**Background**

Our research group studies how people who grip tools all day tire and get hurt. We need a powered grasp assist glove for the right hand. It adds force when the wearer closes the hand on an object. We will build it ourselves for our own trials, about 20 a year. It is a premium instrument: function and safety come before cost.

**Goals**

- Assist all five digits, with the thumb under its own control, and start when the fingertips press on something.
- Add 90 N of grasp steadily over the whole hand, and 175 N for short peaks.
- Close from a flat hand to a fist within 0.75 s.
- Leave the wrist free to bend 50° each way and to swing 25° to each side.
- Let the wearer open the hand with the power off. One press must end all pull, even if the controller hangs.

**Constraints**

- Wearer: forearm 63 mm across near the wrist and 87 mm near the elbow; index, middle and ring fingers 20 mm wide, little finger 17 mm, thumb 21 mm.
- Pressure on the skin stays below 0.3 MPa, where pain begins, even at peak.
- Mass at most 900 g without the battery, of which at most 150 g on the hand.
- Anything on the forearm is at most 230 mm long and stands at most 35 mm off the arm.
- Nothing worn passes 50 °C while the steady grasp is held, on an arm at 34 °C.
- Supply: our 18 V tool batteries, worn on the belt, on a lead that pulls apart.
- Use: indoors, in workshops with dust and lint, in spells over a full shift. The wearer puts it on with the free hand.

The designer's answer:

**What 90 N of grasp asks of each digit**

1. **Pull only, along the wearer's own bones.** A linkage on the back of the hand would need hinges in line with every finger joint, and room between the fingers. A cord on the palm side needs neither. The bones are the links, the cord closes the digit and the wearer opens it. The guides hold the cord 11 to 13 mm below the bones' middle line.

2. **120 N steady at each drive.** I expect conduits and guides to take about a third. That leaves 80 N at the thumb and 40 N at each finger, where two share a drive. The estimated grasp is 100 N steady. At peak the finger drives give 250 N and the thumb's 190 N, because the thumb has its cord to itself; the estimate is then 195 N. Both are to be tested.

**Where the weight goes**

3. **Drives on the forearm.** One gear motor weighs 64 g, so three on the hand would be 192 g, over the 150 g limit.

4. **Three drives for five digits.** One drive couldn't hold the thumb apart from the fingers. Five would add two gear motors, screws and nuts: 2 × 93 = 186 g on top of 770 g, over 900 g before their housings. So the thumb has one drive, index and middle share one, and ring and little share one. A pair's cord slides round a polished hook, so both legs share the pull, but for friction, however far each finger is bent.

**A drive that the hand can push back**

5. **Ball screw, not a drum.** A drum of 10 mm radius needs 1.2 N m, about 300 times the motor's 4 mN m. The wearer would have to push back through all those gears. A 5 mm ball screw with 2 mm lead needs only 14:1 ahead of it and can be driven backward, so there is no brake.
   - Force: 4.5 mN m/A × 14 × 2π / 2 mm × 0.68 = 135 N/A, so 0.9 A steady and 1.85 A at 250 N.
   - Speed: 38,000 rpm / 14 × 2 mm = 90 mm/s running free, about 85 mm/s at 120 N.
   - Stroke: a fist takes 12.6 mm × 3.32 rad = 42 mm, say 45 mm with the cord's bowing. The stroke is 70 mm. Home lies 10 mm off the nose cap, so slack cord isn't pinched.

6. **Motor folded back beside the screw.** In line, 140.5 mm of housing and nose, 68 mm of motor and 26 mm of float make 234.5 mm before any coupling. Two equal 36-tooth wheels, 18 mm between centres, bring the unit to 156 mm.

7. **Thrust and torque.** Two 624 bearings take the thrust, 125 N each if they share evenly, which stacked bearings do only roughly. The screw's reaction is 250 N × 2 mm / 2π = 0.08 N m, about 12 N on the hook's lugs. Keyway and grooves are 4, 3 and 2 mm wide, so cap and hook fit one way only.

8. **Heat.** The winding makes 0.9² × 1.3 = 1.05 W. An aluminium rib joins the motor to the housing, so the whole unit sheds it. At an estimated 11 K/W that is 34 + 12 = 46 °C.

**Crossing the wrist without bending it**

9. **Conduits, not bare cords.** Bare cords from three drives at 120 N each, 23 mm off the wrist's axis, would bend it with 8 N m. Stainless coil conduits return the pull as compression between nose caps and palm anchor. A webbing strap of 50 × 1 mm ties the anchor back to the wrist strap; 690 N at peak, before friction, gives 14 MPa in it.

10. **Floating drives, not a slack loop.** Bending back by 50° lengthens the way by 23 mm × 0.87 = 20 mm, and swinging by 25° as well adds 13.5 mm × 0.44 = 6 mm. A loop storing that would stand off the wrist and add friction. Instead each drive slides up to 26 mm toward the wrist in an elastic pocket. With 22 mm the wrist would stiffen where it bends and swings at once.

**Pressing on a finger without hurting it**

11. **A hoop with a shell.** A plain 5 mm hoop on the thumb would press with 127 N / (21.8 × 5 mm) = 1.2 MPa. So the grooved hoop that carries the cord's loop has a 1.2 mm nylon shell along the back of the bone. On the thumb, 127 N / (21.8 × 26 mm) = 0.22 MPa; on the little finger, 83 N / (17.8 × 24 mm) = 0.19 MPa. The hoop's ends butt on the eyelet's collar, so the loop can't draw tight on the digit.

12. **Bands, not seams, hold the cord down.** Anodised shoes with R2 mouths sit on webbing inside the gusset and, on a finger, under the first outer band. Each digit is cut 4 mm deeper on the palm side to make room for them.

**Stopping it**

13. **A stop outside the software.** The red, normally closed button stands 5 mm above the lid; the start is 1.2 mm high between 3.5 mm fences. An open stop loop or a motor at 60 °C clears a latch that cuts all three motor drivers. The slide switch cuts all power.

14. **Sensing and wiring.** Thin film sensors on the five fingertips start the assist. Their leads run beside the conduits to one board on the forearm. Motor harnesses lie loose under the screw tubes, so they follow the float.

**Making, at 20 a year without hard tooling**

- Cloth, leather, webbing and foam: laser-cut flat. Strips are wrapped and sewn; shaped panels are blocked on shared forms.
- Saddles, eyelets, end covers, case and lid: PA12 printed from powder, which makes curved bores and notches without tools.
- Housing and nose cap: 7075 aluminium, turned, milled and anodised; the housing's grooves are broached.
- End plate, palm anchor and shoes: 7075, milled. The anchor's bores are stepped for a ferrule at one end and a ceramic guide at the other.
- Hook: brass, turned and milled, tumbled until its groove is smooth. Wheels: 303 stainless, hobbed.
- Bought: gear motors with encoders, ball screws, bearings, conduit ferrules, ceramic guides, zippers, sensors, connectors and screws.

**Assembly and service**

1. Build each screw with nut, hook, bumper and bearings. Grease it and slide it into its housing.
2. Lay the cord round the hook and fit the nose cap. Then fit motor plate, wheels and end cover.
3. Put the board in its case, push the plugs home and screw the lid down.
4. Sew the digits with shoes and eyelets inside. Draw each empty digit through its saddle, then add pads and bands.
5. Put drives and case into the sleeve, thread the conduits, splice the cords with the hand flat, and close the cover.

For service, the cover unzips and the case slips out of its elastic straps. A drive leaves its pocket once the strap sewn over its end is unpicked. Screw, bore and grooves are greased again at each change of cord.

**Check against the brief**

| Target | Verdict |
|---|---|
| Five digits, thumb separate, fingertip start | Met; the fingers' end joints are not driven |
| 90 N steady, 175 N peak | To be tested; estimates 100 and 195 N |
| Fist in 0.75 s | Met on paper: 45 / 85 = 0.53 s, which leaves 0.22 s for run-up, to be timed |
| Wrist 50° and 25° | Met on paper for bending back alone and swinging alone, with 20 and 6 mm of the 26 mm float. Not shown for both together: they need about 20 + 13.5 × 0.44 = 26 mm, which is all of the float. Nor is it shown for bending forward, where some 20 mm of spare conduit must bow out in the channel. If the wrist stiffens, shorter nose loops must give more float, or a deeper channel more room. The wrist's corners are to be tried, and so is the conduits' room at the sleeve's hem, where the ferrules then end about 3 mm from the edge |
| Opens unpowered; one-press stop | Provided: the stop cuts all drive. The pull that friction leaves in the cords and the effort to open are to be tested |
| Wearer's sizes | Met: clear widths 20.8, 17.8 and 21.8 mm; sleeve bore 63 to 87 mm |
| Skin below 0.3 MPa | Missed at peak under the webbing at the digits' roots: with the base joint well bent, about 80 N / (17.8 × 9.5 mm) = 0.47 MPa on the little finger, and nearly 0.4 MPa on the others. Before release the webbing needs a stiff shell under it that spreads the load further along the back of the bone, and every digit must measure below 0.3 MPa at peak pull. On the little finger the shell must be at least 80 N / (17.8 mm × 0.3 MPa) = 15 mm long and centred on the webbing's pull; how it finds room beside the webbing's lap is still to be worked out. This may cost some bend at the knuckle. Under the saddles the mean is at most 0.22 MPa; highest spots, estimated up to 0.29 MPa, are to be tested. How the anchor's thrust of up to 690 N spreads under wrist strap and palm pad must be worked out before release; if it passes 0.3 MPa anywhere, they need a larger bearing area |
| 900 g; 150 g on the hand | Met at 770 g; hand about 91 g, to be weighed |
| 230 mm long, 35 mm high | Met: 206 mm with the zipper's pull, about 30 mm with a drive at the end of its float |
| 50 °C | To be tested; estimate 46 °C at the motors, while the heat of the drivers in the case has yet to be worked out |
| 18 V belt battery | Met, by a pull-apart connector |
| Dust and lint | To be tested; the drives are closed but have no seals, and the lid's six vents and light slot lie open over the board, whose protection from lint is still to be chosen |
| Put on with the free hand; full-shift use | To be tested; the sleeve zips and the wrist strap closes by hook and loop |
| Cost | Not costed |

The weak spots are the pull lost to friction, the pressure at the digits' roots at peak, and the anchor's thrust on the wrist strap, which needs a trial on a hand. Two changes named above aren't in the model yet: the stiff shell under the webbing at the digits' roots, and the board's protection from lint.

design.py (build123d, millimetres) builds the pieces and their assembly, and ends with product, the parts list, where each made piece names the folder of its shop programs. Its other words: bodies: what moves as one, the first standing still; joins: how the copies of a body hold; joints: a tree, each at 0 in the pose drawn; flexible: thin and springy; stops: copies that meet at the end of a range; couples: gears, screws, belts and cables; cables: drawn only; order: each copy with the way it comes from, and how far; show: about six seconds of the product at work; stands: false if it is held, hung or bolted down; mounted: what a wall, door or bench holds; slings: cloth or cord fast to two bodies; bends: pressed aside as the other moves; yearly: how many are made in a year; spec: the ratings, loads, sizes and flows of such a product; drives: what moves each axis; tools: tool points with their payload. Part 1 of 3:

FILE: design.py
"""RoboGlove, right hand: three ball screw actuators in a forearm sleeve close five digits by tendons."""

import math
from bisect import bisect
from functools import cache
from itertools import accumulate, combinations, groupby

from build123d import *


# Sleeve. Angles go round the forearm from +x toward +y, heights h up from its lower hem.
WRIST_Z = 139.2
SLEEVE_Z = WRIST_Z + 57
SLEEVE_L, SLEEVE_R0, SLEEVE_R1, SLEEVE_T = 196, 33, 45, 1.5
HEM_W, TAPE_T = 7, 0.5
ZIP_ANGLE, ZIP_W, ZIP_GAP, ZIP_PITCH = -98, 28, 7, 3  # size 5 moulded zipper
ZIP_PIN_L, ZIP_FILM_T = 12, 0.3
FINE_X, FINE_W = 16, 12  # size 3 coil zipper
SPARE_ANGLES, SPARE_W, SPARE_FOOT, SPARE_LEAN = (-140, -163), 8, 4, (20, 65)
COVER_T, COVER_X, COVER_Y, COVER_SLOPE, COVER_SECTIONS = 1, 20, -5, 8, 24
# h, and how far the cover stands off over the motors, the screw tubes and the case
COVER_ROWS = [(-8, 2, 10, 7), (6, 2, 13, 7), (20, 4, 20, 10), (34, 7, 25, 17), (48, 9, 25, 21), (78, 17, 25, 22), (100, 26, 26, 22),
              (132, 26, 26, 21), (156, 26, 26, 21), (182, 26, 26, 14), (191, 23, 23, 11), (197, 12, 12, 9), (203, 3, 3, 7)]
WINDOW_D = 32  # over the lid's buttons
ARCH_D, ARCH_AT, ARCH_TILT = 50, (15, -17, -36), 24  # the opening for switch and lights, placed from the case
CLOTH = 0.8
SNUG = 0.06  # an elastic loop, stretched round its unit
POCKET_Z, NOSE_LOOP_Z, NOSE_LOOP_SLACK = (-52, 6), (-140, -94), (1.5, 2)  # along the actuator; the loop's room toward the motor and toward the sleeve
CHANNEL_T, CHANNEL_Z = 6, (WRIST_Z + 18, SLEEVE_Z + 3)
# The channel runs aslant from the hem into the cuff, and its mouth is spread by the conduits: height over the wrist, angle, distance from the arm's axis, span, bow
CHANNEL_ROWS = [(63, 43.5, 40.3, 56, 10.5), (51, 49, 33.4, 43, 8.5), (39, 58.5, 26.5, 31, 7.5), (27, 70.5, 23.2, 27, 4), (15, 77, 23.4, 27, 1)]
CHANNEL_SEAMS = (-0.185, 0.43)
LANES = (-0.5, -0.26, -0.11, 0.21, 0.36, 0.5)  # across that span: five conduits, the thumb's first, and the sensors' leads

# Glove. In the hand's frame x runs to the fingers, y to the thumb, z out of the back.
HAND_SHIFT, HAND_YAW, HAND_LEAN = 5, -12, 10
CUFF_L, CUFF_LAP, CUFF_W, CUFF_D, CUFF_R, BINDING_W = 33, 5, 68, 56, 25, 11
STRAP_W, STRAP_T, STRAP_SPAN, STRAP_R, STRAP_FLAP = 38, 1.5, (-37.5, 39.5), (22, 27), (52, 17)
# x, and the rounds (y, z, radius) that the cloth lies over: little finger's edge, back, index side, thumb side
HAND_ROWS = [(-9, (-9, -3, 25), (-9, 3, 25), (9, 3, 25), (9, -3, 25)),
             (5, (-9, -3, 25), (-9, 3, 25), (9, 3, 25), (9, -3, 25)),
             (20, (-15, -6, 22), (-10, 1, 24), (8, 1, 24), (19, -7, 21)),
             (32, (-22, -8, 19), (-10, 1, 22), (9, 1, 22), (35, -9, 18)),
             (44, (-31, -9, 17), (-11, 1, 20), (11, 1, 20), (41, -9, 17)),
             (56, (-39.5, -9, 16), (-12, 1, 19), (13, 1, 19), (39, -9, 16)),
             (68, (-43.2, -8, 16), (-12, 1, 18), (16, 1, 17), (27, -10, 14)),
             (80, (-35, -6, 14), (-10, 1, 17), (20.5, 1.5, 16), (21, -8, 15)),
             (90, (-23, -4, 13), (-3, 0, 15), (22.5, 0, 14.5), (21, -5, 15)),
             (97, (-13, -3, 9.5), (0, -1, 11), (21.5, -2.5, 12.5), (21, -4.5, 12.5)),
             (101, (-8, -2, 5), (2, -2, 6), (18, -3, 7), (19, -4, 7))]
SIDE_SEAM_Z, SIDE_SEAM_SLOPE, THUMB_SEAM_Y = 2, 8, 38  # the thumb's panel is trimmed on a plane, beside its curved seam
BOX_STITCH = (30, 28)  # on the wrist strap's palm side, across and along the hand
# Stitched seams over the back: round the thumb's base, and across the knuckles
BACK_SEAMS = [[(20, 36), (33, 35), (46, 35), (58, 35), (68, 36), (73, 37)], [(90, 34), (91, 24), (91, 0), (90, -12), (85, -23), (73, -37), (66, -47), (64, -54)]]
THREAD_D, TOPSTITCH, HEEL_RING = 0.5, (1.5, 3.5), (20, -19, 10)  # rows' distances from an edge; place and size of the ring on the heel patch
FASTENER_T, FASTENER_LEAD = 0.6, 10  # hook and loop tapes between the strap's laps
PALM_X, PALM_Z, PALM_RISE = 20, -28, 1 / 12
PATCH_T, PATCH_SLANT = 1, 15
HEEL_PATCH, HEEL_PATCH_R = [(3, -27), (28, -31), (42, 22), (3, 24)], (14, 4, 4, 12)
GRIP_PATCH, GRIP_PATCH_AT = (12, 56, 4), (45, -4)
ANCHOR_W, ANCHOR_ENDS, ANCHOR_T, ANCHOR_AT = 15, (-27, -33.5, 20.5), 6, (29, 1)  # the little finger's end is cut aslant
ANCHOR_R, ANCHOR_INSIDE_R, ANCHOR_EDGE, WING_W, WING_ROOT = 2, 3.5, 1, 6.4, 15  # the thumb's bore lies in a wing
# Where each bore begins, its slant toward its digit, and its length, thumb first
ANCHOR_BORES = [(-23, 15.5, 40, 13), *((-ANCHOR_W / 2, y, slant, ANCHOR_W / math.cos(math.radians(slant))) for y, slant in ((10.5, 22), (-1.5, 12), (-13, -3), (-22.5, -25)))]
STITCH_D, STITCHES = 2, [(x, y) for x in (-4, 4) for y in (6.5, -6.5, -19)]
ANCHOR_STRAP_W, ANCHOR_STRAP_T, ANCHOR_STRAP_X, ANCHOR_STRAP_R = 50, 1, (-14, 34, 62), 100  # it begins, bends and ends
PALM_PAD_T, PALM_PAD_R, PALM_PAD = 2, 5, [(-14, -24), (18, -24), (34, -34), (57, -33), (61, 28), (30, 29), (18, 24), (-14, 24)]
TENDON_D, TENDON_BORE, CONDUIT_D, SHEATH_D = 1.2, 1.6, 3, 2.4
FERRULE_D, FERRULE_L, FERRULE_FLOOR, SOCKET_D, SOCKET_L = 3.6, 8, 0.6, 3.7, 6
ANCHOR_BORE = 2.4  # wider than the bores of ferrule and guide, so that the tendon touches only these
GUIDE_D, GUIDE_L, GUIDE_BORE, GUIDE_SEAT = 3.2, 7.5, 2, (3.3, 4)  # the bore passes the eye's splice
GUIDE_FLANGE, GUIDE_MOUTHS = (5.4, 2), (0.4, 1.5)  # radii of the inner and the outer mouth

# Digits: radius, seam's distance from the middle, straight before the middle joint, then (bend, length) of each further bone
FINGER = (12, 9.6, 26, ((70, 29), (20, 25)))
LITTLE = (10.5, 8.4, 22, ((70, 28), (20, 23)))
THUMB = (12.5, 10, 15, ((40, 43),))
BEND_ROOM, TIP_SEAM, SEAM_LAP = 1, 0.62, 3
LAYERS = {"back": 0, "palm": 0, "left": CLOTH, "right": CLOTH, "tip": CLOTH}  # how deep each panel's face lies
KEEL = 4  # a digit is cut this much deeper on the palm's side, for its guides
PLEAT_T, PLEAT_ROOT, PLEAT_SKEW = 4.2, 0.4, 1  # the fold of leather in a digit's crook
# A gusset is cut aslant to the hand: mean length, how much less on its short side, that side's angle from the back, and its tongue's length
GUSSETS, TONGUE_ARC = {FINGER: (10, 0.5, 180, 26), LITTLE: (9.5, 6.5, 90, 25), THUMB: (10, 4, 205, 23)}, 30
ROOT_LAP, ROOT_TUCK = 15, 30  # a root band's ends lap by this length, after the inner one has turned in through this angle
FINGER_SPREAD, FINGER_YAW = -8, -11
# base joint's place along, across and above the hand, its angle, length of the first bone
KNUCKLES = {"index": (84, 35.5, 0, 27, 44), "middle": (87.2, 9.8, -1.6, 54, 46), "ring": (80, -15, -3, 61, 46), "little": (69, -37.5, -6, 63, 42)}
THUMB_AT, THUMB_PITCH, THUMB_ROLL, THUMB_BASE, THUMB_BONE = (48.7, 43, -9.5), 55, -70, 48, 33
BASE_RANGE, MIDDLE_RANGE, THUMB_RANGES = 90, 100, (60, 80)
WRIST_AXES = {"wrist sway": (-28, 30), "wrist bend": (-21, 60)}  # place along the hand, range each way
BAND_W, BAND_T, BAND_LAP, BAND_X = 5, 0.5, 35, {FINGER: 2.5, LITTLE: 0.5, THUMB: 0.5}
PAD_LAP, PAD_FLAT = 1, 1  # a pad reaches this far past its shell's end, and runs straight between its bends
SADDLE_W, SADDLE_T, SADDLE_GROOVE, SADDLE_FLOOR, SADDLE_EDGE = 5, 2.4, 1.8, 1.1, 0.5
# A saddle is flat on each side, and thin between the fingers: its wall there, that under the groove, and the round into the flat
CHEEK_T, CHEEK_FLOOR, CHEEK_R = {FINGER: 1.1, LITTLE: 1.1, THUMB: 2.2}, 0.9, 4
COLLAR_PLAY, COLLAR_GAP, SADDLE_SLIT = 0.1, 4, 0.6  # room round an eyelet's collar, how wide its seat lies open on the saddle's faces, and the hoop's parting
# Where a saddle's shell begins and ends, from the groove; its wall and its shoulders
SHELLS, SHELL_T, SHELL_R = {FINGER: (-14, 10), LITTLE: (-14, 10), THUMB: (-13, 13)}, 1.2, 1
SHOE_W, SHOE_T, SHOE_BACK_R, SHOE_CORNER = 11, 4.3, 9, 1  # a guide shoe is as long as its band is wide
SHOE_AXIS, SHOE_MOUTH_R, SHOE_HOLE_D, SHOE_HOLE_Y = 2.6, 2, 1.2, 4  # the bore's height over the back, the radius of its mouths, and two sewing holes
EYELET_X, EYELET_D, EYELET_BEND, EYELET_LIP = (-9.5, 3.5), 5, 3.5, 0.8  # from the saddle's middle; collar, the bore's bend, its outer mouth
EYELET_HOLE_D, EYELET_HOLES = 1.5, [(x, y) for x in (-4, 1.5) for y in (-3.7, 3.7)]
CUSHION_T, CUSHION_LAP = 1, 1
SENSOR_D, SENSOR_T, SENSOR_PAD_D, SENSOR_PAD_T, SENSOR_BACK, LEAD_HOLE_D = 10, 0.2, 13, 1, 3.5, 2
VENT_D, VENT_PITCH = 1.2, 7
LEATHER_SIDES = {"thumb": (1, -1), "index": (1,), "little": (-1,)}  # left and right

# Actuator. z runs up the screw from the housing's rear face, the motor lies toward -x.
DRIVE_ANGLES, DRIVE_H = (-32, 13, 58), 172
STROKE, LEAD, GEARHEAD_RATIO = 70, 2, 14
RATED, PEAKS, SPEED = 120, (190, 250, 250), 90  # N and mm/s at the nuts; the thumb has one tendon to itself, and a lower limit
DRAWN = (24, 31, 35)  # tendon drawn in from the flat hand, where it is just taut with the hook at home
HOME_GAP = 10  # at home the hook stands this far off the nose cap, so that slack cord is never pinched
MODULE, TEETH, BACKLASH = 0.5, 36, 0.04
CENTRES = MODULE * TEETH
TUBE_L, TUBE_D, BORE_D, FLARE_D, FLARE_L, FLARE_RUN = 130, 17, 12.2, 19.6, 7, 6
WAYS, WAY_R = {0: 4, 90: 3, 270: 2}, 7.1  # angle and width of the keyway and two guide grooves, unlike so that cap and hook go in one way only
KEY_PLAY, KEY_R, KEY_RELIEF = 0.1, 6.9, 1.5
KEYS, LUGS = ({angle: WAYS[angle] - KEY_PLAY for angle in angles} for angles in ((0,), (90, 270)))
BEARING_D, BEARING_W, JOURNAL_D = 13, 5, 4  # 624
TIP_BEARING, TIP_SEAT_D, TIP_D, TIP_RECESS = (2, 6, 2.5), 5.99, 1.99, (4.5, 3.5)  # MR62, in which the screw's tip floats
RETAINER_L, RETAINER_BORE, PILOT_D, PILOT_L, KEY_L = 5, 9, 11, 2, 2
SPACER_D, SPACER_BORE, SPACER_L = 12.8, 9, 2
SEAT_L = RETAINER_L + SPACER_L + 2 * BEARING_W
SHOULDER_L = SEAT_L + SPACER_L
SLIP, LEAD_IN = 0.04, 0.3  # play of a spigot on its diameter, chamfer at its end
SCREW_D, COLLAR_D, COLLAR_L, SHAFT_D, SHAFT_FLAT, LOCK_THREAD_L = 5, 6.5, 2, 3, 1, 4.2
LOCK_NUT_T = 3.2  # ISO 4032, M4 x 0.5
BUMPER_D, BUMPER_T = 12, 1.5
NUT_D, NUT_L, NUT_THREAD = 11.5, 13, (8, 0.75, 8.5)
HOOK_D, HOOK_L, HOOK_BORE, HOOK_TAP_L, LUG_L = BORE_D - SLIP, 19.5, 5.6, 11, 4
TENDON_R, GROOVE_W, GROOVE_RUN, GROOVE_R, GROOVE_CORE = 4.5, 2, 2, 4, 3.7
EYE_POST_D, EYE_POST_Z = 3, -16.3
MAGNET_D, MAGNET_T, MAGNET_Z, MAGNET_HOLE = 2, 1, -9, (2.1, 1.2)
RING_Z = GROOVE_RUN + GROOVE_R - HOOK_L
NUT_HOME = -SEAT_L - COLLAR_L - BUMPER_T
SPIGOT_L = TUBE_L + NUT_HOME - NUT_L - HOOK_L - STROKE
CAP_D, CAP_RIM, DOME_H, SPOUT_D, SPOUT_L = 16, 1.5, 5, 5.6, 10.5
CAP_SCREW_Z, CAP_SCREW_L, CAP_HOLE = 3.5, 5, (2.1, 1.5)  # the screw stands in a hole of the spigot
HALL, HALL_POCKET, HALL_SINK = (3, 4, 1.5), (4, 5), 1.2
HALL_LEAD = 3  # one Hall sensor meets the magnet this far before the nut meets its bumper, the other at home
HALL_ZS = [NUT_HOME - NUT_L + MAGNET_Z - travel for travel in (HALL_LEAD, STROKE - HOME_GAP)]
THERMISTOR, THERMISTOR_Z = (3, 4, 1.5), -44
BRIDGE_Z, BRIDGE_W, BRIDGE_X, BRIDGE_PASTE = (-42, -18), 10, (-11.5, -7.1), 0.1
PLATE_T, PLATE_R, BOLT_R, BOLT_DEPTH, M16, M16_CLEAR = 3, 9.9, 8.1, 6, 1.6, 1.8
MOTOR_D, GEARHEAD_L, MOTOR_L, ENCODER_L = 16, 20, 40, 8
MOTOR_PILOT, MOTOR_BOLT_R = (7, 1.5), 6.5  # 16 mm gearhead face
WHEEL_Z, WHEEL_W, WHEEL_BORE, HUB_D, HUB_L, SET_SCREW_D, SET_SCREW_L = 5.2, 3, 3.02, 8, 5, 2, 3
SHAFT_END = WHEEL_Z + WHEEL_W + HUB_L
HOOD_R, HOOD_T, HOOD_H, HOOD_EDGE, HOOD_BOLT_Y, HOOD_SEAT, HOOD_HOLE = 11, 0.9, 15.5, 4, 7.6, 12.5, 2
HOUSING_BOLTS = [(BOLT_R * math.cos(math.radians(a)), BOLT_R * math.sin(math.radians(a))) for a in range(45, 360, 90)]
MOTOR_BOLTS = [(MOTOR_BOLT_R * math.cos(math.radians(a)), MOTOR_BOLT_R * math.sin(math.radians(a))) for a in range(60, 360, 120)]
HOOD_BOLTS = [(-CENTRES / 2, y) for y in (-HOOD_BOLT_Y, HOOD_BOLT_Y)]

# Electronics. x runs toward the elbow, y toward the actuators, z away from the arm.
CASE_ANGLE, CASE_H = 117, 101
CASE_L, CASE_W, CASE_T, CASE_R, CASE_EDGE, CASE_WALL, LID_T = 108, 48, 15.5, 5, 1.2, 1.5, 1.5
BOARD_L, BOARD_W, BOARD_T, BOARD_Z, BOARD_HOLE, BOARD_R = 102, 41, 1.6, 5, 2.2, 3
LIGHT_TAB, LIGHTS, LIGHT_PITCH, LIGHT_SLOT = (6, 28, 1.5), 8, 3.2, (29, 3)  # middle, length and reach of the tab
CASE_BOLTS = [(x, y) for x in (-47.5, 47.5) for y in (-17.5, 17.5)]
BOSS_D, POST_D, INSERT_D, HEAD_SINK = 6.4, 5.4, 3, 2.2
SUPPORTS = [(x, y) for x in (-16, 16) for y in (-17.5, 17.5)]
LID_VENTS, LID_VENT = [(x, y) for x in (-20, 3, 23) for y in (-8, 9)], (17, 1.8, -42)
CASE_STRAPS, CASE_STRAP_W = (-39, -13, 39), 8
BUTTONS, BUTTON, BUTTON_H = [(-26, -8), (-26, 8)], (16, 13, 0.5, 10), (1.2, 5)  # start and stop
CAP_AHEAD, FENCE = 1.5, (14, 1.5, 3.5)  # the caps' place on their films, and a fence on each side of the start
# Sockets: width, depth, height, and the places (x, y, turn) of their mouths
PORT_INSET = 0.8
MOTOR_SOCKET, MOTOR_PORTS = (17, 4.3, 3), [(x, BOARD_W / 2 - PORT_INSET, 90) for x in (-26, 0, 26)]  # JST SH, 15 poles
SENSOR_SOCKET, SENSOR_PORTS = (10.8, 4.1, 4.3), [(PORT_INSET - BOARD_L / 2, y, 180) for y in (6.5, -6.5)]  # JST GH, 6 poles
POWER_SOCKET, POWER_PORT = (9.7, 9.9, 4.4), (BOARD_L / 2, 8, 0)  # Micro-Fit 3.0, 2 poles
SERVICE_SOCKET, SERVICE_PORT = (8, 4.3, 3), (BOARD_L / 2 - PORT_INSET, -5, 0)  # JST SH, 6 poles
SWITCH, SWITCH_PORT, KNOB = (12.7, 6.4, 6.6), (30, -BOARD_W / 2, 270), (3.8, 9)
SWITCH_PINS, SWITCH_PIN_D, PEG_D, PEG_BACK = (-4.7, 0, 4.7), 1.85, 3, 4.6
PLUG_OUT, PLUG_BODY, PLUG_GRIP, SOCKET_WALL = 8, 2, 0.02, 0.5  # a plug and its boot stand out of the case
LATCH, LATCH_RAMP = (11, 3.5, 1.1), (2, 1.2)  # Micro-Fit 3.0: the plug's lever, and the ramp on the socket's roof
NOTCH_PLAY = 0.3
WIRE_D, WIRE_PITCH, STRAND_D = 0.6, 0.7, 1.2
INLET, INLET_AT = (10, 5.2, 14), (107, 178)  # XT30

FAR = 600
LOW = (Align.CENTER, Align.CENTER, Align.MIN)
HIGH = (Align.CENTER, Align.CENTER, Align.MAX)
UP, DOWN = (0, 0, 1), (0, 0, -1)


def sin(angle):
    return math.sin(math.radians(angle))


def cos(angle):
    return math.cos(math.radians(angle))


def tan(angle):
    return math.tan(math.radians(angle))


TAPER = math.degrees(math.atan2(SLEEVE_R1 - SLEEVE_R0, SLEEVE_L))


def girth(h):
    """The sleeve's outer radius at a height."""
    return SLEEVE_R0 + h * tan(TAPER)


def seat(angle, h, lift=0):
    """A place on the sleeve: x round the arm, z up the arm, -y away from it."""
    return Rot(0, 0, angle + 90) * Pos(0, -girth(h), h) * Rot(TAPER, 0, 0) * Pos(0, -lift, 0)


def region(x=(-FAR, FAR), y=(-FAR, FAR), z=(-FAR, FAR)):
    """A block that trims a panel to its seams."""
    return Solid.make_box(x[1] - x[0], y[1] - y[0], z[1] - z[0], Plane((x[0], y[0], z[0])))


SLEEVE = Pos(0, 0, SLEEVE_Z)
HAND = Pos(HAND_SHIFT, 0, WRIST_Z) * Rot(0, 0, HAND_YAW) * Rot(0, HAND_LEAN, 0) * Plane((0, 0, 0), (0, 0, -1), (0, -1, 0)).location
SEAM = Pos(0, 0, SIDE_SEAM_Z) * Rot(0, SIDE_SEAM_SLOPE, 0)
PALM_SLOPE = math.degrees(math.atan(PALM_RISE))
PALM = HAND * Pos(PALM_X, 0, PALM_Z) * Rot(0, -PALM_SLOPE, 0)
ANCHOR = PALM * Pos(*ANCHOR_AT, CLOTH) * Rot(0, 0, -PATCH_SLANT)
DRIVES = [SLEEVE * seat(angle, DRIVE_H, HOOD_R + CLOTH) * Pos(CENTRES / 2, 0, 0) for angle in DRIVE_ANGLES]
CASE = SLEEVE * seat(CASE_ANGLE, CASE_H, CLOTH) * Plane((0, 0, 0), (0, 0, 1), (0, -1, 0)).location
BOARD_TOP = CASE * Pos(0, 0, BOARD_Z + BOARD_T)
ACROSS = Plane.YZ.location

# Base joints in the hand's frame, x along the first bone and y along the hinge
BASES = {"thumb": Pos(THUMB_AT) * Rot(0, THUMB_PITCH, 0) * Rot(THUMB_ROLL, 0, 0)}
BASES |= {name: Rot(0, 0, FINGER_SPREAD) * Pos(x, y, z) * Rot(0, 0, FINGER_YAW) * Rot(0, angle, 0) for name, (x, y, z, angle, _) in KNUCKLES.items()}
SIZES = {"thumb": THUMB, "index": FINGER, "middle": FINGER, "ring": FINGER, "little": LITTLE}
BONES = {"thumb": THUMB_BONE} | {name: row[4] for name, row in KNUCKLES.items()}
# Where each digit's panels begin
ROOTS = {name: HAND * BASES[name] * Pos(BONES[name] - SIZES[name][2], 0, 0) for name in BASES}


# ---- Cloth over forms
# Every panel is cut flat with its allowances, sewn, and blocked on a form. Allowances and hems that are turned in are left off


def even(rows, count):
    """Rows at even steps, on curves that pass through the given ones and never overshoot them."""
    steps = [math.hypot(b[0] - a[0], max(abs(v - u) for u, v in zip(a[1:], b[1:]))) for a, b in zip(rows, rows[1:])]
    rates = [[(v - u) / h for u, v in zip(a, b)] for a, b, h in zip(rows, rows[1:], steps)]
    slopes = [rates[0], *([2 * p * q / (p + q) if p * q > 0 else 0 for p, q in zip(a, b)] for a, b in zip(rates, rates[1:])), rates[-1]]
    ends, out = [0, *accumulate(steps)], []
    for i in range(count):
        s = i * ends[-1] / (count - 1)
        k = min(bisect(ends, s), len(steps)) - 1
        t, h = (s - ends[k]) / steps[k], steps[k]
        out.append([(1 + 2 * t) * (1 - t) ** 2 * a + t * (1 - t) ** 2 * h * p + t * t * (3 - 2 * t) * b + t * t * (t - 1) * h * q
                    for a, b, p, q in zip(rows[k], rows[k + 1], slopes[k], slopes[k + 1])])
    return out


def stretched(rounds, level, count=32):
    """Points at even steps round a cloth that is stretched over circles (x, y, radius)."""
    fine = []
    for a in range(0, 360, 2):
        x, y, r = max(rounds, key=lambda q: q[0] * cos(a) + q[1] * sin(a) + q[2])
        fine.append(Vector(x + r * cos(a), y + r * sin(a), level))
    middle = (min(p.X for p in fine) + max(p.X for p in fine)) / 2
    k = next(k for k, p in enumerate(fine) if fine[k - 1].X < middle <= p.X)
    seam = fine[k] + (fine[k - 1] - fine[k]) * ((fine[k].X - middle) / (fine[k].X - fine[k - 1].X))
    fine = [seam, *fine[k:], *fine[:k], seam]
    run = [0, *accumulate((b - a).length for a, b in zip(fine, fine[1:]))]
    spots = [(bisect(run, s := run[-1] * k / count) - 1, s) for k in range(count)]
    return [fine[i] + (fine[i + 1] - fine[i]) * ((s - run[i]) / (run[i + 1] - run[i])) for i, s in spots]


def skin(rings, wall, at=Plane.XY):
    """A smooth solid through rings of points, or with wall the room inside it."""
    edges, last = [], len(rings) - 1
    for i, ring in enumerate(rings):
        below, above = rings[max(i - 1, 0)], rings[min(i + 1, last)]
        points = [p - (ring[(k + 1) % len(ring)] - ring[k - 1]).cross(above[k] - below[k]).normalized() * wall for k, p in enumerate(ring)]
        if i in (0, last):
            points = [Vector(p.X, p.Y, ring[0].Z + (-wall if i else wall)) for p in points]
        points, half = [at.from_local_coords(p) for p in points], len(ring) // 2
        for side in (points[:half + 1], points[half:] + points[:1]):
            ways = [(4 * side[1] - 3 * side[0] - side[2]) / 2, (3 * side[-1] - 4 * side[-2] + side[-3]) / 2]
            edges.append(Edge.make_spline(side, ways, parameters=list(range(half + 1)), scale=False))
    return Solid.make_loft([Wire(edges[k:k + 2]) for k in range(0, len(edges), 2)])


@cache
def hand_rows(count):
    """x, and the rounds that the cloth lies over there."""
    rows = even([[row[0], *(v for q in row[1:] for v in q)] for row in HAND_ROWS], count)
    return [(row[0], list(zip(row[1::3], row[2::3], row[3::3]))) for row in rows]


@cache
def hand_form(wall):
    return skin([stretched(rounds, x) for x, rounds in hand_rows(32)], wall, Plane(SEAM.inverse() * ACROSS))


def cover_ring(h, motors, tubes, case):
    """The cover's outline at a height: over the units, and drawn down to its zipper."""
    flat, hump, corner = girth(h) + TAPE_T + COVER_T, HOOD_R + CLOTH + COVER_T, 2 * CASE_EDGE + COVER_T
    spots = [(angle, side * CENTRES / 2, rise, hump) for angle in DRIVE_ANGLES for side, rise in ((-1, motors), (1, tubes))]
    spots += [(CASE_ANGLE, side * (CASE_W / 2 - CASE_EDGE) * case / COVER_ROWS[4][3], case - COVER_T, corner) for side in (-1, 1)]
    rounds = [((d := girth(h) + rise - r) * cos(a) - side * sin(a), d * sin(a) + side * cos(a), r) for a, side, rise, r in spots]
    ring = []
    for p in stretched([(0, 0, flat), *rounds], h, 48):
        reach = math.hypot(p.X, p.Y)
        past = max(p.X * flat / reach - COVER_X, 0)
        limit = flat + COVER_SLOPE * past * past / (past + 4) if p.Y < 0 else reach
        ring.append(Vector(p.X * min(limit / reach, 1), p.Y * min(limit / reach, 1), h))
    return ring


@cache
def cover_form(wall):
    return skin([cover_ring(*row) for row in even(COVER_ROWS, COVER_SECTIONS)], wall)


def panel(form, wall, trim, punches=()):
    """Cloth of that thickness on a form, trimmed to its seams and punched: (place, diameter, depth) along the place's z."""
    with BuildPart() as cloth:
        add(form(0) & trim)
        add(form(wall), mode=Mode.SUBTRACT)
        for place, d, depth in punches:
            with Locations(place):
                Cylinder(d / 2, depth, align=LOW, mode=Mode.SUBTRACT)
    return cloth.part


def rolled(runs, thickness, width, start):
    """A strip that is wrapped anticlockwise from start: runs of (straight, angle, inner radius)."""
    with BuildPart() as strip:
        with BuildSketch():
            with BuildLine():
                ends = []
                for inset in (0, thickness):
                    point, heading = Vector(*start) + Vector(0, inset), 0
                    first = point
                    for straight, angle, radius in runs:
                        way = Vector(cos(heading), sin(heading))
                        if straight:
                            point = Line(point, point + way * straight) @ 1
                        if angle:
                            point = JernArc(point, way, radius + thickness - inset, angle) @ 1
                        heading += angle
                    ends.append((first, point))
                for outer, inner in zip(*ends):
                    Line(outer, inner)
            make_face()
        extrude(amount=width, dir=(0, 0, 1))
    return strip.part


def loop(w, d, r, thickness, width):
    """A strip sewn into a loop round w by d with corners of radius r, the seam toward -y."""
    a, b, gap = w - 2 * r, d - 2 * r, 0.1
    if a < gap and b < gap:
        runs = [(0, 359, r)]
    elif a < gap:
        runs = [(0, 90, r), (b, 180, r), (b, 89, r)]
    elif b < gap:
        runs = [(a / 2, 180, r), (a, 180, r), (a / 2 - gap, 0, 0)]
    else:
        runs = [(a / 2, 90, r), (b, 90, r), (a, 90, r), (b, 90, r), (a / 2 - gap, 0, 0)]
    return runs, thickness, width, (0, -d / 2 - thickness)


def wrist_wrap():
    """Once round the cuff and on over the back, where its free end lifts."""
    (palm_r, back_r), span, lap = STRAP_R, STRAP_SPAN[1] - STRAP_SPAN[0], STRAP_T + 2 * FASTENER_T
    side, back, palm = CUFF_D - palm_r - back_r, span - 2 * back_r, span - 2 * palm_r
    runs = [(STRAP_SPAN[1] - palm_r, 90, palm_r), (side, 90, back_r), (back, 90, back_r), (side + lap, 90, palm_r),
            (palm, 90, palm_r + lap), (side, 90, back_r + lap), (back, STRAP_FLAP[0], back_r + lap), (STRAP_FLAP[1], 0, 0)]
    return runs, STRAP_T, STRAP_W, (0, -CUFF_D / 2 - STRAP_T)


def fastener(layer):
    """A tape between the strap's laps, from the palm round the thumb's side to the back."""
    (first, _, palm_r), (side, _, back_r), (back, _, _) = wrist_wrap()[0][:3]
    lift = STRAP_T + layer * FASTENER_T
    runs = [(FASTENER_LEAD, 90, palm_r + lift), (side, 90, back_r + lift), (back, STRAP_FLAP[0] / 2, back_r + lift)]
    return rolled(runs, FASTENER_T, STRAP_W, (first - FASTENER_LEAD, -CUFF_D / 2 - lift - FASTENER_T))


def shoulder(size):
    """Where cloth that lies over a shell turns down to the digit's side: the angle from the back, and the height at which it runs straight again."""
    reach, side = size[0] + SHELL_T - SHELL_R, size[0] - CLOTH - SHELL_R
    angle = math.degrees(math.asin(side / math.hypot(reach, PAD_FLAT)) - math.atan2(PAD_FLAT, reach))
    return angle, reach * cos(angle) - PAD_FLAT * sin(angle)


def band(size, over_shell=False):
    """Once round a digit from its back; its end climbs onto its start and laps it, where the wearer sets it."""
    radius, ease, step = size[0] + (SHELL_T + CLOTH) * over_shell, 4, BAND_T + 0.05
    run = math.sqrt((ease + step) ** 2 - ease ** 2)
    climb = math.degrees(math.atan2(run, ease))
    angle, rise = shoulder(size) if over_shell else (90, 0)
    turn, side = (90 - angle, SHELL_R + CLOTH), rise + KEEL
    under, last = ([(PAD_FLAT, *turn), (side, 180, size[0]), (side, *turn)], PAD_FLAT) if over_shell else ([(side, 180, radius)], side)
    runs = [(0, angle + BAND_LAP / 2, radius), *under, (last, angle - BAND_LAP / 2 - climb, radius), (run, climb, radius - ease), (step, BAND_LAP, radius + step - 1)]
    return runs, BAND_T, BAND_W, (0, -radius - BAND_T)


def saddle_pad(size, end):
    """From one side of a digit to the other, over the rear (0) or the front (1) of its saddle's shell."""
    angle, rise = shoulder(size)
    runs = [(rise, 90 - angle, SHELL_R), (PAD_FLAT, 2 * angle, size[0] + SHELL_T), (PAD_FLAT, 90 - angle, SHELL_R), (rise, 0, 0)]
    return runs, CLOTH, abs(SHELLS[size][end]) + PAD_LAP - SADDLE_W / 2, (0, -size[0])


def over_anchor(lift, thickness, width):
    """Level under the wrist strap, then rising with the palm, that far above the anchor."""
    (start, bend, end), radius = ANCHOR_STRAP_X, ANCHOR_STRAP_R - lift - thickness
    level, ease = PALM_Z + (bend - PALM_X) * PALM_RISE + (CLOTH + ANCHOR_T) / cos(PALM_SLOPE), ANCHOR_STRAP_R * tan(PALM_SLOPE / 2)
    return [(bend - start - ease, PALM_SLOPE, radius), (end - bend - ease, 0, 0)], thickness, width, (start, level + lift)


END_LEG = HOOD_H - HOOD_EDGE - POCKET_Z[1]
STRIPS = {
    "motor_pocket": loop(CENTRES + 2 * HOOD_R - SNUG, 2 * HOOD_R - SNUG, HOOD_R - SNUG / 2, CLOTH, POCKET_Z[1] - POCKET_Z[0]),
    "end_strap": ([(END_LEG, 90, HOOD_EDGE), (2 * (HOOD_R - HOOD_EDGE), 90, HOOD_EDGE), (END_LEG, 0, 0)], CLOTH, CENTRES, (0, -HOOD_R - CLOTH)),
    "nose_loop": loop(*(FLARE_D + slack for slack in NOSE_LOOP_SLACK), FLARE_D / 2, CLOTH, NOSE_LOOP_Z[1] - NOSE_LOOP_Z[0]),
    "case_strap": loop(CASE_W - SNUG, CASE_T - SNUG, CASE_EDGE - SNUG / 2, CLOTH, CASE_STRAP_W),
    "inlet_loop": loop(INLET[0], INLET[1], 1.5, CLOTH, CASE_STRAP_W),
    "cuff": loop(CUFF_W - 4 * CLOTH, CUFF_D - 4 * CLOTH, CUFF_R - 2 * CLOTH, CLOTH, CUFF_L + CUFF_LAP),
    "cuff_binding": loop(CUFF_W - 2 * CLOTH, CUFF_D - 2 * CLOTH, CUFF_R - CLOTH, CLOTH, BINDING_W),
    "wrist_strap": wrist_wrap(),
    "anchor_strap": over_anchor(0, ANCHOR_STRAP_T, ANCHOR_STRAP_W),
    "palm_pad": over_anchor(ANCHOR_STRAP_T, PALM_PAD_T, 2 * ANCHOR_STRAP_W),
    "finger_band": band(FINGER),
    "little_band": band(LITTLE),
    "thumb_band": band(THUMB),
    "finger_saddle_band": band(FINGER, over_shell=True),
    "little_saddle_band": band(LITTLE, over_shell=True),
    "thumb_saddle_band": band(THUMB, over_shell=True),
    "finger_rear_pad": saddle_pad(FINGER, 0),
    "little_rear_pad": saddle_pad(LITTLE, 0),
    "finger_pad": saddle_pad(FINGER, 1),
    "little_pad": saddle_pad(LITTLE, 1),
    "thumb_pad": saddle_pad(THUMB, 1),
}


# ---- Sleeve

# lower and upper height, outer face above the sleeve's, thickness
CONES = {"sleeve": (0, SLEEVE_L, 0, SLEEVE_T), "wrist_hem": (0, HEM_W, TAPE_T, TAPE_T), "elbow_hem": (SLEEVE_L - HEM_W, SLEEVE_L, TAPE_T, TAPE_T)}


def cone_wall(h0, h1, lift, thickness):
    with BuildPart() as wall:
        with BuildSketch(Plane.XZ):
            Polygon((girth(h0) + lift - thickness, h0), (girth(h0) + lift, h0), (girth(h1) + lift, h1), (girth(h1) + lift - thickness, h1), align=None)
        revolve(axis=Axis.Z)
    return wall.part


def open_cone(name):
    """Open toward -y, where the main zipper closes it."""
    with BuildPart() as cloth:
        add(cone_wall(*CONES[name]))
        add(region((-ZIP_GAP / 2, ZIP_GAP / 2), (-FAR, 0)), mode=Mode.SUBTRACT)
    return cloth.part


def make_sleeve():
    return open_cone("sleeve")


def make_wrist_hem():
    return open_cone("wrist_hem")


def make_elbow_hem():
    return open_cone("elbow_hem")


def make_main_zipper():
    """Two tapes, the closed chain, and the box with its stiffening film at the elbow end."""
    chain = (SLEEVE_L - 26) // ZIP_PITCH
    with BuildPart() as zipper:
        add(cone_wall(HEM_W, SLEEVE_L - HEM_W, TAPE_T, TAPE_T) & region((-ZIP_W / 2, ZIP_W / 2), (-FAR, 0)))
        add(cone_wall(SLEEVE_L - HEM_W - ZIP_PIN_L, SLEEVE_L - HEM_W, TAPE_T + ZIP_FILM_T, TAPE_T) & region((1 - ZIP_W / 2, ZIP_W / 2 - 1), (-FAR, 0)))
        with Locations(seat(-90, 17, 0.7)):
            with Locations(*[(0.6 * (-1) ** k, 0, k * ZIP_PITCH / 2) for k in range(2 * chain + 1)]):
                Box(4.6, 2.4, ZIP_PITCH / 2 - 0.3)
        with Locations(seat(-90, SLEEVE_L - 5.5, 0.8)):
            Box(ZIP_GAP - 0.2, 3.6, 9)
    return zipper.part


def slider(size):
    """A zipper's slider with its pull hanging down, on z = 0 and growing with the chain's size."""
    with BuildPart() as body:
        with BuildSketch():
            Trapezoid(2.2 * size, 2.4 * size, 80, align=(Align.CENTER, Align.MIN))
        extrude(amount=0.5 * size)
        fillet(body.edges().filter_by(Axis.Z), 0.4 * size)
        with Locations((0, 1.3 * size, 0)):
            Box(0.6 * size, 2 * size, size, align=LOW)
        with BuildSketch(Plane.XY.offset(0.55 * size)):
            with Locations((0, -0.9 * size)):
                RectangleRounded(1.7 * size, 4 * size, 0.4 * size)
            with Locations((0, -2 * size)):
                RectangleRounded(size, 1.1 * size, 0.2 * size, mode=Mode.SUBTRACT)
        extrude(amount=0.25 * size)
    return body.part


def make_main_slider():
    return slider(5)


def make_cover_slider():
    return slider(3)


def make_zipper_stop():
    with BuildPart() as stop:
        Box(2.5, 3, 2, align=LOW)
        fillet(stop.edges().group_by(Axis.Z)[-1], 0.6)
    return stop.part


def fine_seat(h):
    """On the cover zipper's tape: y up the chain, z away from the arm."""
    spot = lambda h: Vector(FINE_X, -math.sqrt((girth(h) + TAPE_T) ** 2 - FINE_X ** 2), h)
    up = (spot(SLEEVE_L) - spot(0)).normalized()
    across = up.cross(Vector(spot(h).X, spot(h).Y, 0)).normalized()
    return Plane(spot(h), across, across.cross(up)).location


def make_cover_zipper():
    """Two tapes, the closed coils, and the box at the wrist end."""
    with BuildPart() as zipper:
        add(cone_wall(HEM_W, SLEEVE_L - HEM_W, TAPE_T, TAPE_T) & region((FINE_X - FINE_W / 2, FINE_X + FINE_W / 2), (-FAR, 0)))
        with Locations(fine_seat(HEM_W + 4)):
            with Locations((-0.9, 0, 0.5), (0.9, 0, 0.5)):
                Cylinder(0.8, SLEEVE_L - 2 * HEM_W - 15, rotation=(-90, 0, 0), align=LOW)
            with Locations((0, 0, -0.2)):
                Box(6, 7, 2.6, align=LOW)
    return zipper.part


def make_sizing_row():
    """Half a zipper for a wider fit, sewn along one edge so that its teeth stand off; it ends in a pin at the elbow."""
    def edge(f):
        lean = SPARE_LEAN[0] + (SPARE_LEAN[1] - SPARE_LEAN[0]) * sin(180 * f ** 0.8) ** 2
        return seat(-90, HEM_W + 1 + f * (SLEEVE_L - 2 * HEM_W - 2), 0.2) * Rot(0, 0, 180 + lean)

    count = (SLEEVE_L - 2 * HEM_W - 4) // ZIP_PITCH
    with BuildPart() as row:
        for k in range(9):
            with BuildSketch(edge(k / 8)):
                Rectangle(SPARE_W, TAPE_T, align=(Align.MIN, Align.CENTER))
        loft()
        add(cone_wall(HEM_W + 1, SLEEVE_L - HEM_W - 1, TAPE_T, TAPE_T) & region((-0.5, SPARE_FOOT), (-FAR, 0)))
        with Locations(*[edge((k + 1) / (count + 1)) * Pos(SPARE_W + 0.5, 0, 0) for k in range(count - ZIP_PIN_L // ZIP_PITCH)]):
            Box(4, 2.2, ZIP_PITCH / 2)
        with Locations(edge(1) * Pos(SPARE_W + 0.5, 0, 0)):
            Box(3, 2.4, ZIP_PIN_L, align=HIGH)
    return row.part


WINDOWS = [(SLEEVE.inverse() * CASE * Pos(BUTTONS[0][0], 0, CASE_T), WINDOW_D, 16),
           (SLEEVE.inverse() * CASE * Pos(ARCH_AT) * Rot(ARCH_TILT, 0, 0), ARCH_D, 64)]
COVER_PANELS = {"front_cover": (region((COVER_X, FAR), z=(0, SLEEVE_L)), []), "rear_cover": (region((-FAR, COVER_X), (COVER_Y, FAR), (0, SLEEVE_L)), WINDOWS)}


def make_front_cover():
    return panel(cover_form, COVER_T, *COVER_PANELS["front_cover"])


def make_rear_cover():
    return panel(cover_form, COVER_T, *COVER_PANELS["rear_cover"])


def make_motor_pocket():
    return rolled(*STRIPS["motor_pocket"])


def make_end_strap():
    return rolled(*STRIPS["end_strap"])


def make_nose_loop():
    return rolled(*STRIPS["nose_loop"])


def make_case_strap():
    return rolled(*STRIPS["case_strap"])


def make_inlet_loop():
    return rolled(*STRIPS["inlet_loop"])


def channel_point(row, across):
    """A point on the channel's middle surface, at a share of its span."""
    high, angle, distance, span, bow = row
    return (Rot(0, 0, angle) * Pos(distance - 4 * bow * across ** 2, span * across, WRIST_Z + high)).position


@cache
def channel_form(wall):
    with BuildPart() as form:
        for row in even(CHANNEL_ROWS, 13):
            with BuildSketch(Plane.XY.offset(WRIST_Z + row[0])):
                with BuildLine(mode=Mode.PRIVATE):
                    middle = ThreePointArc(*(tuple(channel_point(row, across))[:2] for across in (-0.5, 0, 0.5)))
                SlotArc(middle, CHANNEL_T - 2 * wall)
        loft()
    return form.part


def make_conduit_channel():
    return panel(channel_form, CLOTH, region(z=CHANNEL_Z))

# ---- Glove


def digit_hole(name, start=0, room=0):
    """The punches that open the hand for a digit's section, from that far along its first bone."""
    return [(SEAM.inverse() * BASES[name] * Pos(start, 0, -low) * Rot(0, 90, 0), 2 * (SIZES[name][0] + room), 32 - start) for low in (0, KEEL / 2, KEEL)]


# The thumb's first band lies in the palm's edge, which is cut back for it
THUMB_HOLE = digit_hole("thumb") + digit_hole("thumb", THUMB_BONE - THUMB[2] + BAND_X[THUMB], BAND_T)
HAND_PANELS = {
    "glove_back": (region((0, FAR), (-FAR, THUMB_SEAM_Y), (0, FAR)), digit_hole("index") + [digit_hole(name)[0] for name in ("middle", "ring")]),
    "glove_palm": (region((0, FAR), (-FAR, THUMB_SEAM_Y), (-FAR, 0)), [punch for name in KNUCKLES for punch in digit_hole(name)] + THUMB_HOLE),
    "thumb_base": (region((0, FAR), (THUMB_SEAM_Y, FAR)), digit_hole("thumb")),
}


def make_glove_back():
    return panel(hand_form, CLOTH, *HAND_PANELS["glove_back"])


def make_glove_palm():
    return panel(hand_form, CLOTH, *HAND_PANELS["glove_palm"])


def make_thumb_base():
    return panel(hand_form, CLOTH, *HAND_PANELS["thumb_base"])


def make_cuff():
    return rolled(*STRIPS["cuff"])


def make_cuff_binding():
    return rolled(*STRIPS["cuff_binding"])


def make_wrist_strap():
    return rolled(*STRIPS["wrist_strap"])


def make_loop_tape():
    return fastener(0)


def make_hook_tape():
    return fastener(1)


def heel_outline():
    with BuildSketch() as outline:
        Polygon(*HEEL_PATCH, align=None)
        for corner, radius in zip(HEEL_PATCH, HEEL_PATCH_R):
            fillet(outline.vertices().sort_by_distance((*corner, 0))[0], radius)
    return outline.sketch


def make_heel_patch():
    with BuildPart() as patch:
        extrude(heel_outline(), amount=PATCH_T)
    return patch.part


def make_grip_patch():
    with BuildPart() as patch:
        with BuildSketch():
            RectangleRounded(*GRIP_PATCH)
        extrude(amount=PATCH_T)
    return patch.part


# Each bore of the anchor, z along the tendon from its socket on the wrist's side
ANCHOR_WAYS = [Pos(x, y, ANCHOR_T / 2) * Rot(0, 0, slant) * Rot(0, 90, 0) for x, y, slant, _ in ANCHOR_BORES]


def anchor_outline():
    """A bar across the palm, with a wing that aims the thumb's bore at the thumb."""
    (x, y, slant, length), half, (near, far, top) = ANCHOR_BORES[0], ANCHOR_W / 2, ANCHOR_ENDS
    wing = lambda run, side: (x + run * cos(slant) - side * sin(slant), y + run * sin(slant) + side * cos(slant))
    inside = [wing(length, (top - y - length * sin(slant)) / cos(slant)), (-half, WING_ROOT)]
    corners = [(-half, near), (half, far), (half, top), inside[0], wing(length, WING_W / 2), wing(0, WING_W / 2), wing(0, -WING_W / 2), inside[1]]
    with BuildSketch() as outline:
        Polygon(*corners, align=None)
        for corner in corners:
            fillet(outline.vertices().sort_by_distance((*corner, 0))[0], ANCHOR_INSIDE_R if corner in inside else ANCHOR_R)
    return outline.sketch


def drill_point(d, to):
    """How far a drill's point runs on, down to a smaller diameter."""
    return (d - to) / 2 / tan(59)


def make_palm_anchor():
    """Each bore takes a conduit's ferrule at one end and a tendon guide at the other."""
    seat_d, seat_l = GUIDE_SEAT
    with BuildPart() as anchor:
        extrude(anchor_outline(), amount=ANCHOR_T)
        fillet(anchor.edges().filter_by(Plane.XY), ANCHOR_EDGE)
        for way, (*_, length) in zip(ANCHOR_WAYS, ANCHOR_BORES):
            add(way * turned((0, -3), (SOCKET_D, -3), (SOCKET_D, SOCKET_L), (ANCHOR_BORE, SOCKET_L + drill_point(SOCKET_D, ANCHOR_BORE)),
                             (ANCHOR_BORE, length - seat_l - drill_point(seat_d, ANCHOR_BORE)), (seat_d, length - seat_l), (seat_d, length + 2), (0, length + 2)), mode=Mode.SUBTRACT)
        with Locations(*STITCHES):
            Cylinder(STITCH_D / 2, ANCHOR_T, align=LOW, mode=Mode.SUBTRACT)
    return anchor.part


def make_anchor_strap():
    """Webbing that takes the conduits' thrust from the anchor back to the wrist strap, and keeps them off the skin."""
    return rolled(*STRIPS["anchor_strap"])


def palm_pad_outline():
    with BuildSketch() as outline:
        Polygon(*PALM_PAD, align=None)
        fillet(outline.vertices(), PALM_PAD_R)
    return outline.sketch


def make_palm_pad():
    """Foam between the hand and the strap, over anchor and conduits."""
    with BuildPart() as pad:
        add(rolled(*STRIPS["palm_pad"]))
        with BuildSketch(Plane((0, 0, ANCHOR_STRAP_W), (1, 0, 0), (0, 1, 0))):
            add(palm_pad_outline())
        extrude(amount=FAR, both=True, mode=Mode.INTERSECT)
    return pad.part


# The panels are cut for a straight digit and sewn inside out; back and palm lap over the sides and the cap.
# The bands, not the seams, hold the tendons down: under them lie the shoes and eyelets that the tendon runs through, and a hidden band holds it at the base joint.


def bones(size):
    """A digit's frames from its root: the middle joint, any further joint, and the centre of its tip; x along the bone that leaves each."""
    radius, _, first, rest = size
    frames, place = [], Pos(first, 0, 0)
    for bend, length in rest:
        frames.append(place := place * Rot(0, bend, 0))
        place = place * Pos(length, 0, 0)
    return [*frames, place * Pos(-radius, 0, 0)]


def spine(size, back):
    return [(-back, 0), *((f.position.X, f.position.Z) for f in bones(size))]


def crook(size):
    """How far the bend of the middle joint reaches along each of its bones."""
    return (size[0] + KEEL + BEND_ROOM) * tan(size[3][0][0] / 2)


def crease(size):
    """The frame that halves the middle joint, -z into its crook."""
    return Pos(size[2], 0, 0) * Rot(0, size[3][0][0] / 2, 0)


def pleat_reach(size):
    """How far from the joint the pleat ends, so that the leather across the crook is as long as the straight digit needs."""
    low, half, angle = size[0] + KEEL - CLOTH / 2, (PLEAT_T - CLOTH) / 2, size[3][0][0] / 2
    return (low + half) * (1 / cos(angle) + tan(angle)) + half * (1 - math.pi / 2) + CLOTH / 2 + PLEAT_ROOT


def girdle(radius, top=0, bottom=KEEL):
    """A digit's section: a round, drawn out toward the palm's side."""
    with BuildSketch() as outline:
        with Locations((0, -(top + bottom) / 2)):
            SlotCenterToCenter(bottom - top, 2 * radius, rotation=90)
    return outline.sketch


@cache
def digit_form(size, wall, back=4):
    """A bent digit with a round tip."""
    radius, tip, half, slim = size[0] - wall, bones(size)[-1], PLEAT_T / 2 - wall, 0.3
    fold = Plane(crease(size) * Rot(0, 0, PLEAT_SKEW) * ACROSS)
    with BuildPart() as pleat:
        with BuildSketch(fold):
            add(girdle(radius - slim, KEEL + 3, pleat_reach(size) - size[0] + slim))
        extrude(amount=half, both=True)
        fillet([edge for face in pleat.faces().filter_by(fold) for edge in face.edges()], half - 0.1)
    with BuildPart() as form:
        with BuildLine(Plane.XZ):
            FilletPolyline(*spine(size, back), radius=size[0] + KEEL + BEND_ROOM)
        with BuildSketch(Plane.YZ.offset(-back)):
            add(girdle(radius))
        sweep()
        with BuildSketch(Plane(tip * ACROSS)):
            add(girdle(radius))
            split(bisect_by=Plane.YZ)
        revolve(axis=Plane(tip).location.z_axis, revolution_arc=-180)
        tube = form.part
        add(pleat.part)
        if wall:
            fillet(new_edges(tube, pleat.part, combined=form.part), PLEAT_ROOT + wall / 4)
    return form.part


def tip_way(size):
    """The way from the tip's centre to the middle of its cap."""
    return Vector(0, 0, -1) if sum(bend for bend, _ in size[3]) > 45 else Vector(1, 0, 0)


def curl(size, inside):
    """All that lies on the palm's side of a digit's middle line, or on its back."""
    line, way = spine(size, 4), tip_way(size) * 4 * size[0]
    end = (line[-1][0] + way.X, line[-1][1] + way.Z)
    close = [(end[0], -80), (-4, -80)] if inside else [(120, end[1]), (120, 40), (-4, 40)]
    with BuildPart() as side:
        with BuildSketch(Plane.XZ):
            Polygon(*line, end, *(p for p in close if math.dist(p, end) > 1), align=None)
        extrude(amount=2 * size[0], both=True)
    return side.part


def back_seam(size):
    """The back is sewn to the gusset under the first band."""
    return BAND_X[size] + BAND_W / 2


def back_arc(size):
    return 2 * math.degrees(math.asin(size[1] / size[0]))


def digit_trim(size, name):
    """The sides and the cap run on under back and palm by the lap."""
    radius, seam = size[:2]
    cap = bones(size)[-1].position + tip_way(size) * (TIP_SEAM * radius - SEAM_LAP * (LAYERS[name] > 0))
    down, start = tip_way(size).Z < 0, back_seam(size) if name == "back" else 0
    if name == "tip":
        return region(z=(-FAR, cap.Z)) if down else region((cap.X, FAR))
    edge = (radius - 1.5 * CLOTH) * math.cos(math.acos(seam / (radius - CLOTH / 2)) + SEAM_LAP / (radius - CLOTH))
    across = {"left": (edge, FAR), "right": (-FAR, -edge)}.get(name, (-seam, seam))
    return region((start, FAR), across, (cap.Z, FAR)) if down else region((start, cap.X), across)


def along(size, distance):
    """The frame on a digit's middle line at a distance from its root, measured along the bones."""
    place, left = Location(), distance
    for frame, length in zip(bones(size), (size[2], *(length for _, length in size[3]))):
        if left <= length:
            break
        place, left = frame, left - length
    return place * Pos(left, 0, 0)


def saddle_at(size):
    """The second band begins beside the pleat, and the saddle beside the band."""
    half = size[3][0][0] / 2
    return along(size, size[2] + (size[0] + KEEL + BAND_T) * tan(half) + PLEAT_T / 2 / cos(half) + BAND_W + SADDLE_W / 2)


def bands_at(size):
    """Where the outer bands begin: one on the first bone, and another before the saddle."""
    return [Pos(BAND_X[size], 0, 0), saddle_at(size) * Pos(-SADDLE_W / 2 - BAND_W, 0, 0)]


def shoes_at(size):
    """Where the guide shoes begin, on the cloth: at the root band's edge, and on a finger under the first band."""
    floor = CLOTH - size[0] - KEEL
    return [Pos(-gusset_length(size, 0, floor), 0, floor + BAND_T), Pos(BAND_X[size], 0, floor)][:len(size[3])]


def eyelet_at(size):
    return saddle_at(size) * Pos(0, 0, CLOTH - size[0] - KEEL)


def sensor_at(size):
    return bones(size)[-1] * Pos(-SENSOR_BACK, 0, -KEEL)


def digit_punches(size, name, vented=False):
    if name == "palm":
        return [(place * Rot(180, 0, 0), d, size[0] + 1) for place, d in ((saddle_at(size) * Pos(0, 0, -KEEL), EYELET_D), (sensor_at(size), LEAD_HOLE_D))]
    if vented:
        spots = [along(size, 6 + k * VENT_PITCH) * Pos(0, 0, 2 * (-1) ** k - KEEL / 2) for k in range(9)]
        return [(spot * Rot(-90 if name == "left" else 90, 0, 0), VENT_D, size[0] + 1) for spot in spots]
    return []


def digit_panel(size, name, vented=False):
    """A finger is sewn from back, palm, two sides and a cap at the tip."""
    trim = digit_trim(size, name)
    if name in ("back", "palm"):
        trim = trim & curl(size, name == "palm")
    return panel(lambda wall: digit_form(size, LAYERS[name] + wall), CLOTH, trim, digit_punches(size, name, vented))


def make_finger_back():
    return digit_panel(FINGER, "back")


def make_finger_palm():
    return digit_panel(FINGER, "palm")


def make_finger_left_side():
    return digit_panel(FINGER, "left", vented=True)


def make_finger_right_side():
    return digit_panel(FINGER, "right", vented=True)


def make_index_outer_side():
    return digit_panel(FINGER, "left")


def make_finger_tip():
    return digit_panel(FINGER, "tip")


def make_little_back():
    return digit_panel(LITTLE, "back")


def make_little_palm():
    return digit_panel(LITTLE, "palm")


def make_little_left_side():
    return digit_panel(LITTLE, "left", vented=True)


def make_little_outer_side():
    return digit_panel(LITTLE, "right")


def make_little_tip():
    return digit_panel(LITTLE, "tip")


def make_thumb_back():
    return digit_panel(THUMB, "back")


def make_thumb_palm():
    return digit_panel(THUMB, "palm")


def make_thumb_left_side():
    return digit_panel(THUMB, "left")


def make_thumb_right_side():
    return digit_panel(THUMB, "right")


def make_thumb_tip():
    return digit_panel(THUMB, "tip")


def gusset_length(size, y, z):
    """From the root toward the hand, at that place of the digit's section."""
    mean, less, short, _ = GUSSETS[size]
    return mean - less * (y * sin(short) + (z + KEEL / 2) * cos(short)) / size[0]


def root_trim(size, tabs=()):
    """Cloth round a digit's root is cut aslant, and ends clear of the webs. Tabs (start, length, arc) run on along its back."""
    mean, less, short, tongue = GUSSETS[size]
    with BuildPart() as kept:
        add(region((-tongue, 0), *[(-2 * size[0], 2 * size[0])] * 2))
        split(bisect_by=Plane((-mean, 0, -KEEL / 2), z_dir=(size[0], -less * sin(short), -less * cos(short))))
        for start, length, arc in tabs:
            with BuildSketch(Plane.YZ.offset(start)):
                Polygon((0, 0), *((side * 2 * size[0] * sin(arc / 2), 2 * size[0] * cos(arc / 2)) for side in (1, -1)), align=None)
            extrude(amount=length)
    return kept.part


def tongues(size):
    """Only a gusset's back runs on: over the knuckle, and under the first band."""
    return [(-GUSSETS[size][-1], GUSSETS[size][-1], TONGUE_ARC), (0, back_seam(size), back_arc(size))]


def gusset(size):
    """The tube of cloth that folds over a base joint."""
    with BuildPart() as tube:
        with BuildSketch(Plane.YZ):
            add(girdle(size[0]))
            add(girdle(size[0] - CLOTH), mode=Mode.SUBTRACT)
        extrude(amount=2 * GUSSETS[size][-1], both=True)
        add(root_trim(size, tongues(size)), mode=Mode.INTERSECT)
    return tube.part


def make_finger_gusset():
    return gusset(FINGER)


def make_little_gusset():
    return gusset(LITTLE)


def make_thumb_gusset():
    return gusset(THUMB)


def root_wrap(size):
    """Once round a digit from its right side; there the end turns in and laps the start, and three bar tacks close the ring."""
    radius, step = size[0] - CLOTH - BAND_T, BAND_T + 0.05
    ease = step * (1 + sin(ROOT_TUCK)) / (1 - cos(ROOT_TUCK))
    return [(KEEL, 180, radius), (KEEL, 180 - ROOT_TUCK, radius), (step, ROOT_TUCK, radius - ease),
            (KEEL + ease * sin(ROOT_TUCK) - step * cos(ROOT_TUCK), math.degrees((ROOT_LAP - KEEL) / (radius - step + BAND_T / 2)), radius - step)]


def root_band(size):
    """Webbing inside the gusset, which takes the tendon's turn at the base joint round the finger"""
    with BuildPart() as webbing:
        add(rolled(root_wrap(size), BAND_T, GUSSETS[size][-1], (-KEEL, CLOTH - size[0])), rotation=(0, -90, 0))
        add(root_trim(size), mode=Mode.INTERSECT)
    return webbing.part


def make_finger_root_band():
    return root_band(FINGER)


def make_little_root_band():
    return root_band(LITTLE)


def make_thumb_root_band():
    return root_band(THUMB)


def make_finger_band():
    return rolled(*STRIPS["finger_band"])


def make_little_band():
    return rolled(*STRIPS["little_band"])


def make_thumb_band():
    return rolled(*STRIPS["thumb_band"])


def make_finger_saddle_band():
    return rolled(*STRIPS["finger_saddle_band"])


def make_little_saddle_band():
    return rolled(*STRIPS["little_saddle_band"])


def make_thumb_saddle_band():
    return rolled(*STRIPS["thumb_saddle_band"])


def make_finger_rear_pad():
    return rolled(*STRIPS["finger_rear_pad"])


def make_little_rear_pad():
    return rolled(*STRIPS["little_rear_pad"])


def make_finger_pad():
    return rolled(*STRIPS["finger_pad"])


def make_little_pad():
    return rolled(*STRIPS["little_pad"])


def make_thumb_pad():
    return rolled(*STRIPS["thumb_pad"])


def shoe_outline():
    """Round toward the leather, flat toward the finger."""
    with BuildSketch() as outline:
        with Locations((0, SHOE_BACK_R)):
            Circle(SHOE_BACK_R)
        Rectangle(SHOE_W, SHOE_T, align=(Align.CENTER, Align.MIN), mode=Mode.INTERSECT)
        fillet([corner for corner in outline.vertices() if corner.Y > 1], SHOE_CORNER)
    return outline.sketch


def trumpet(radius):
    """The fully rounded mouth of a tendon's bore, which opens toward +z at z = 0."""
    with BuildPart() as flare:
        with BuildSketch(Plane.XZ):
            Rectangle(GUIDE_BORE / 2 + radius, radius, align=(Align.MIN, Align.MAX))
            with Locations((GUIDE_BORE / 2 + radius, -radius)):
                Circle(radius, mode=Mode.SUBTRACT)
        revolve(axis=Axis.Z)
    return flare.part


SHOE_HOLES = [(side * SHOE_HOLE_Y, SHOE_AXIS) for side in (-1, 1)]
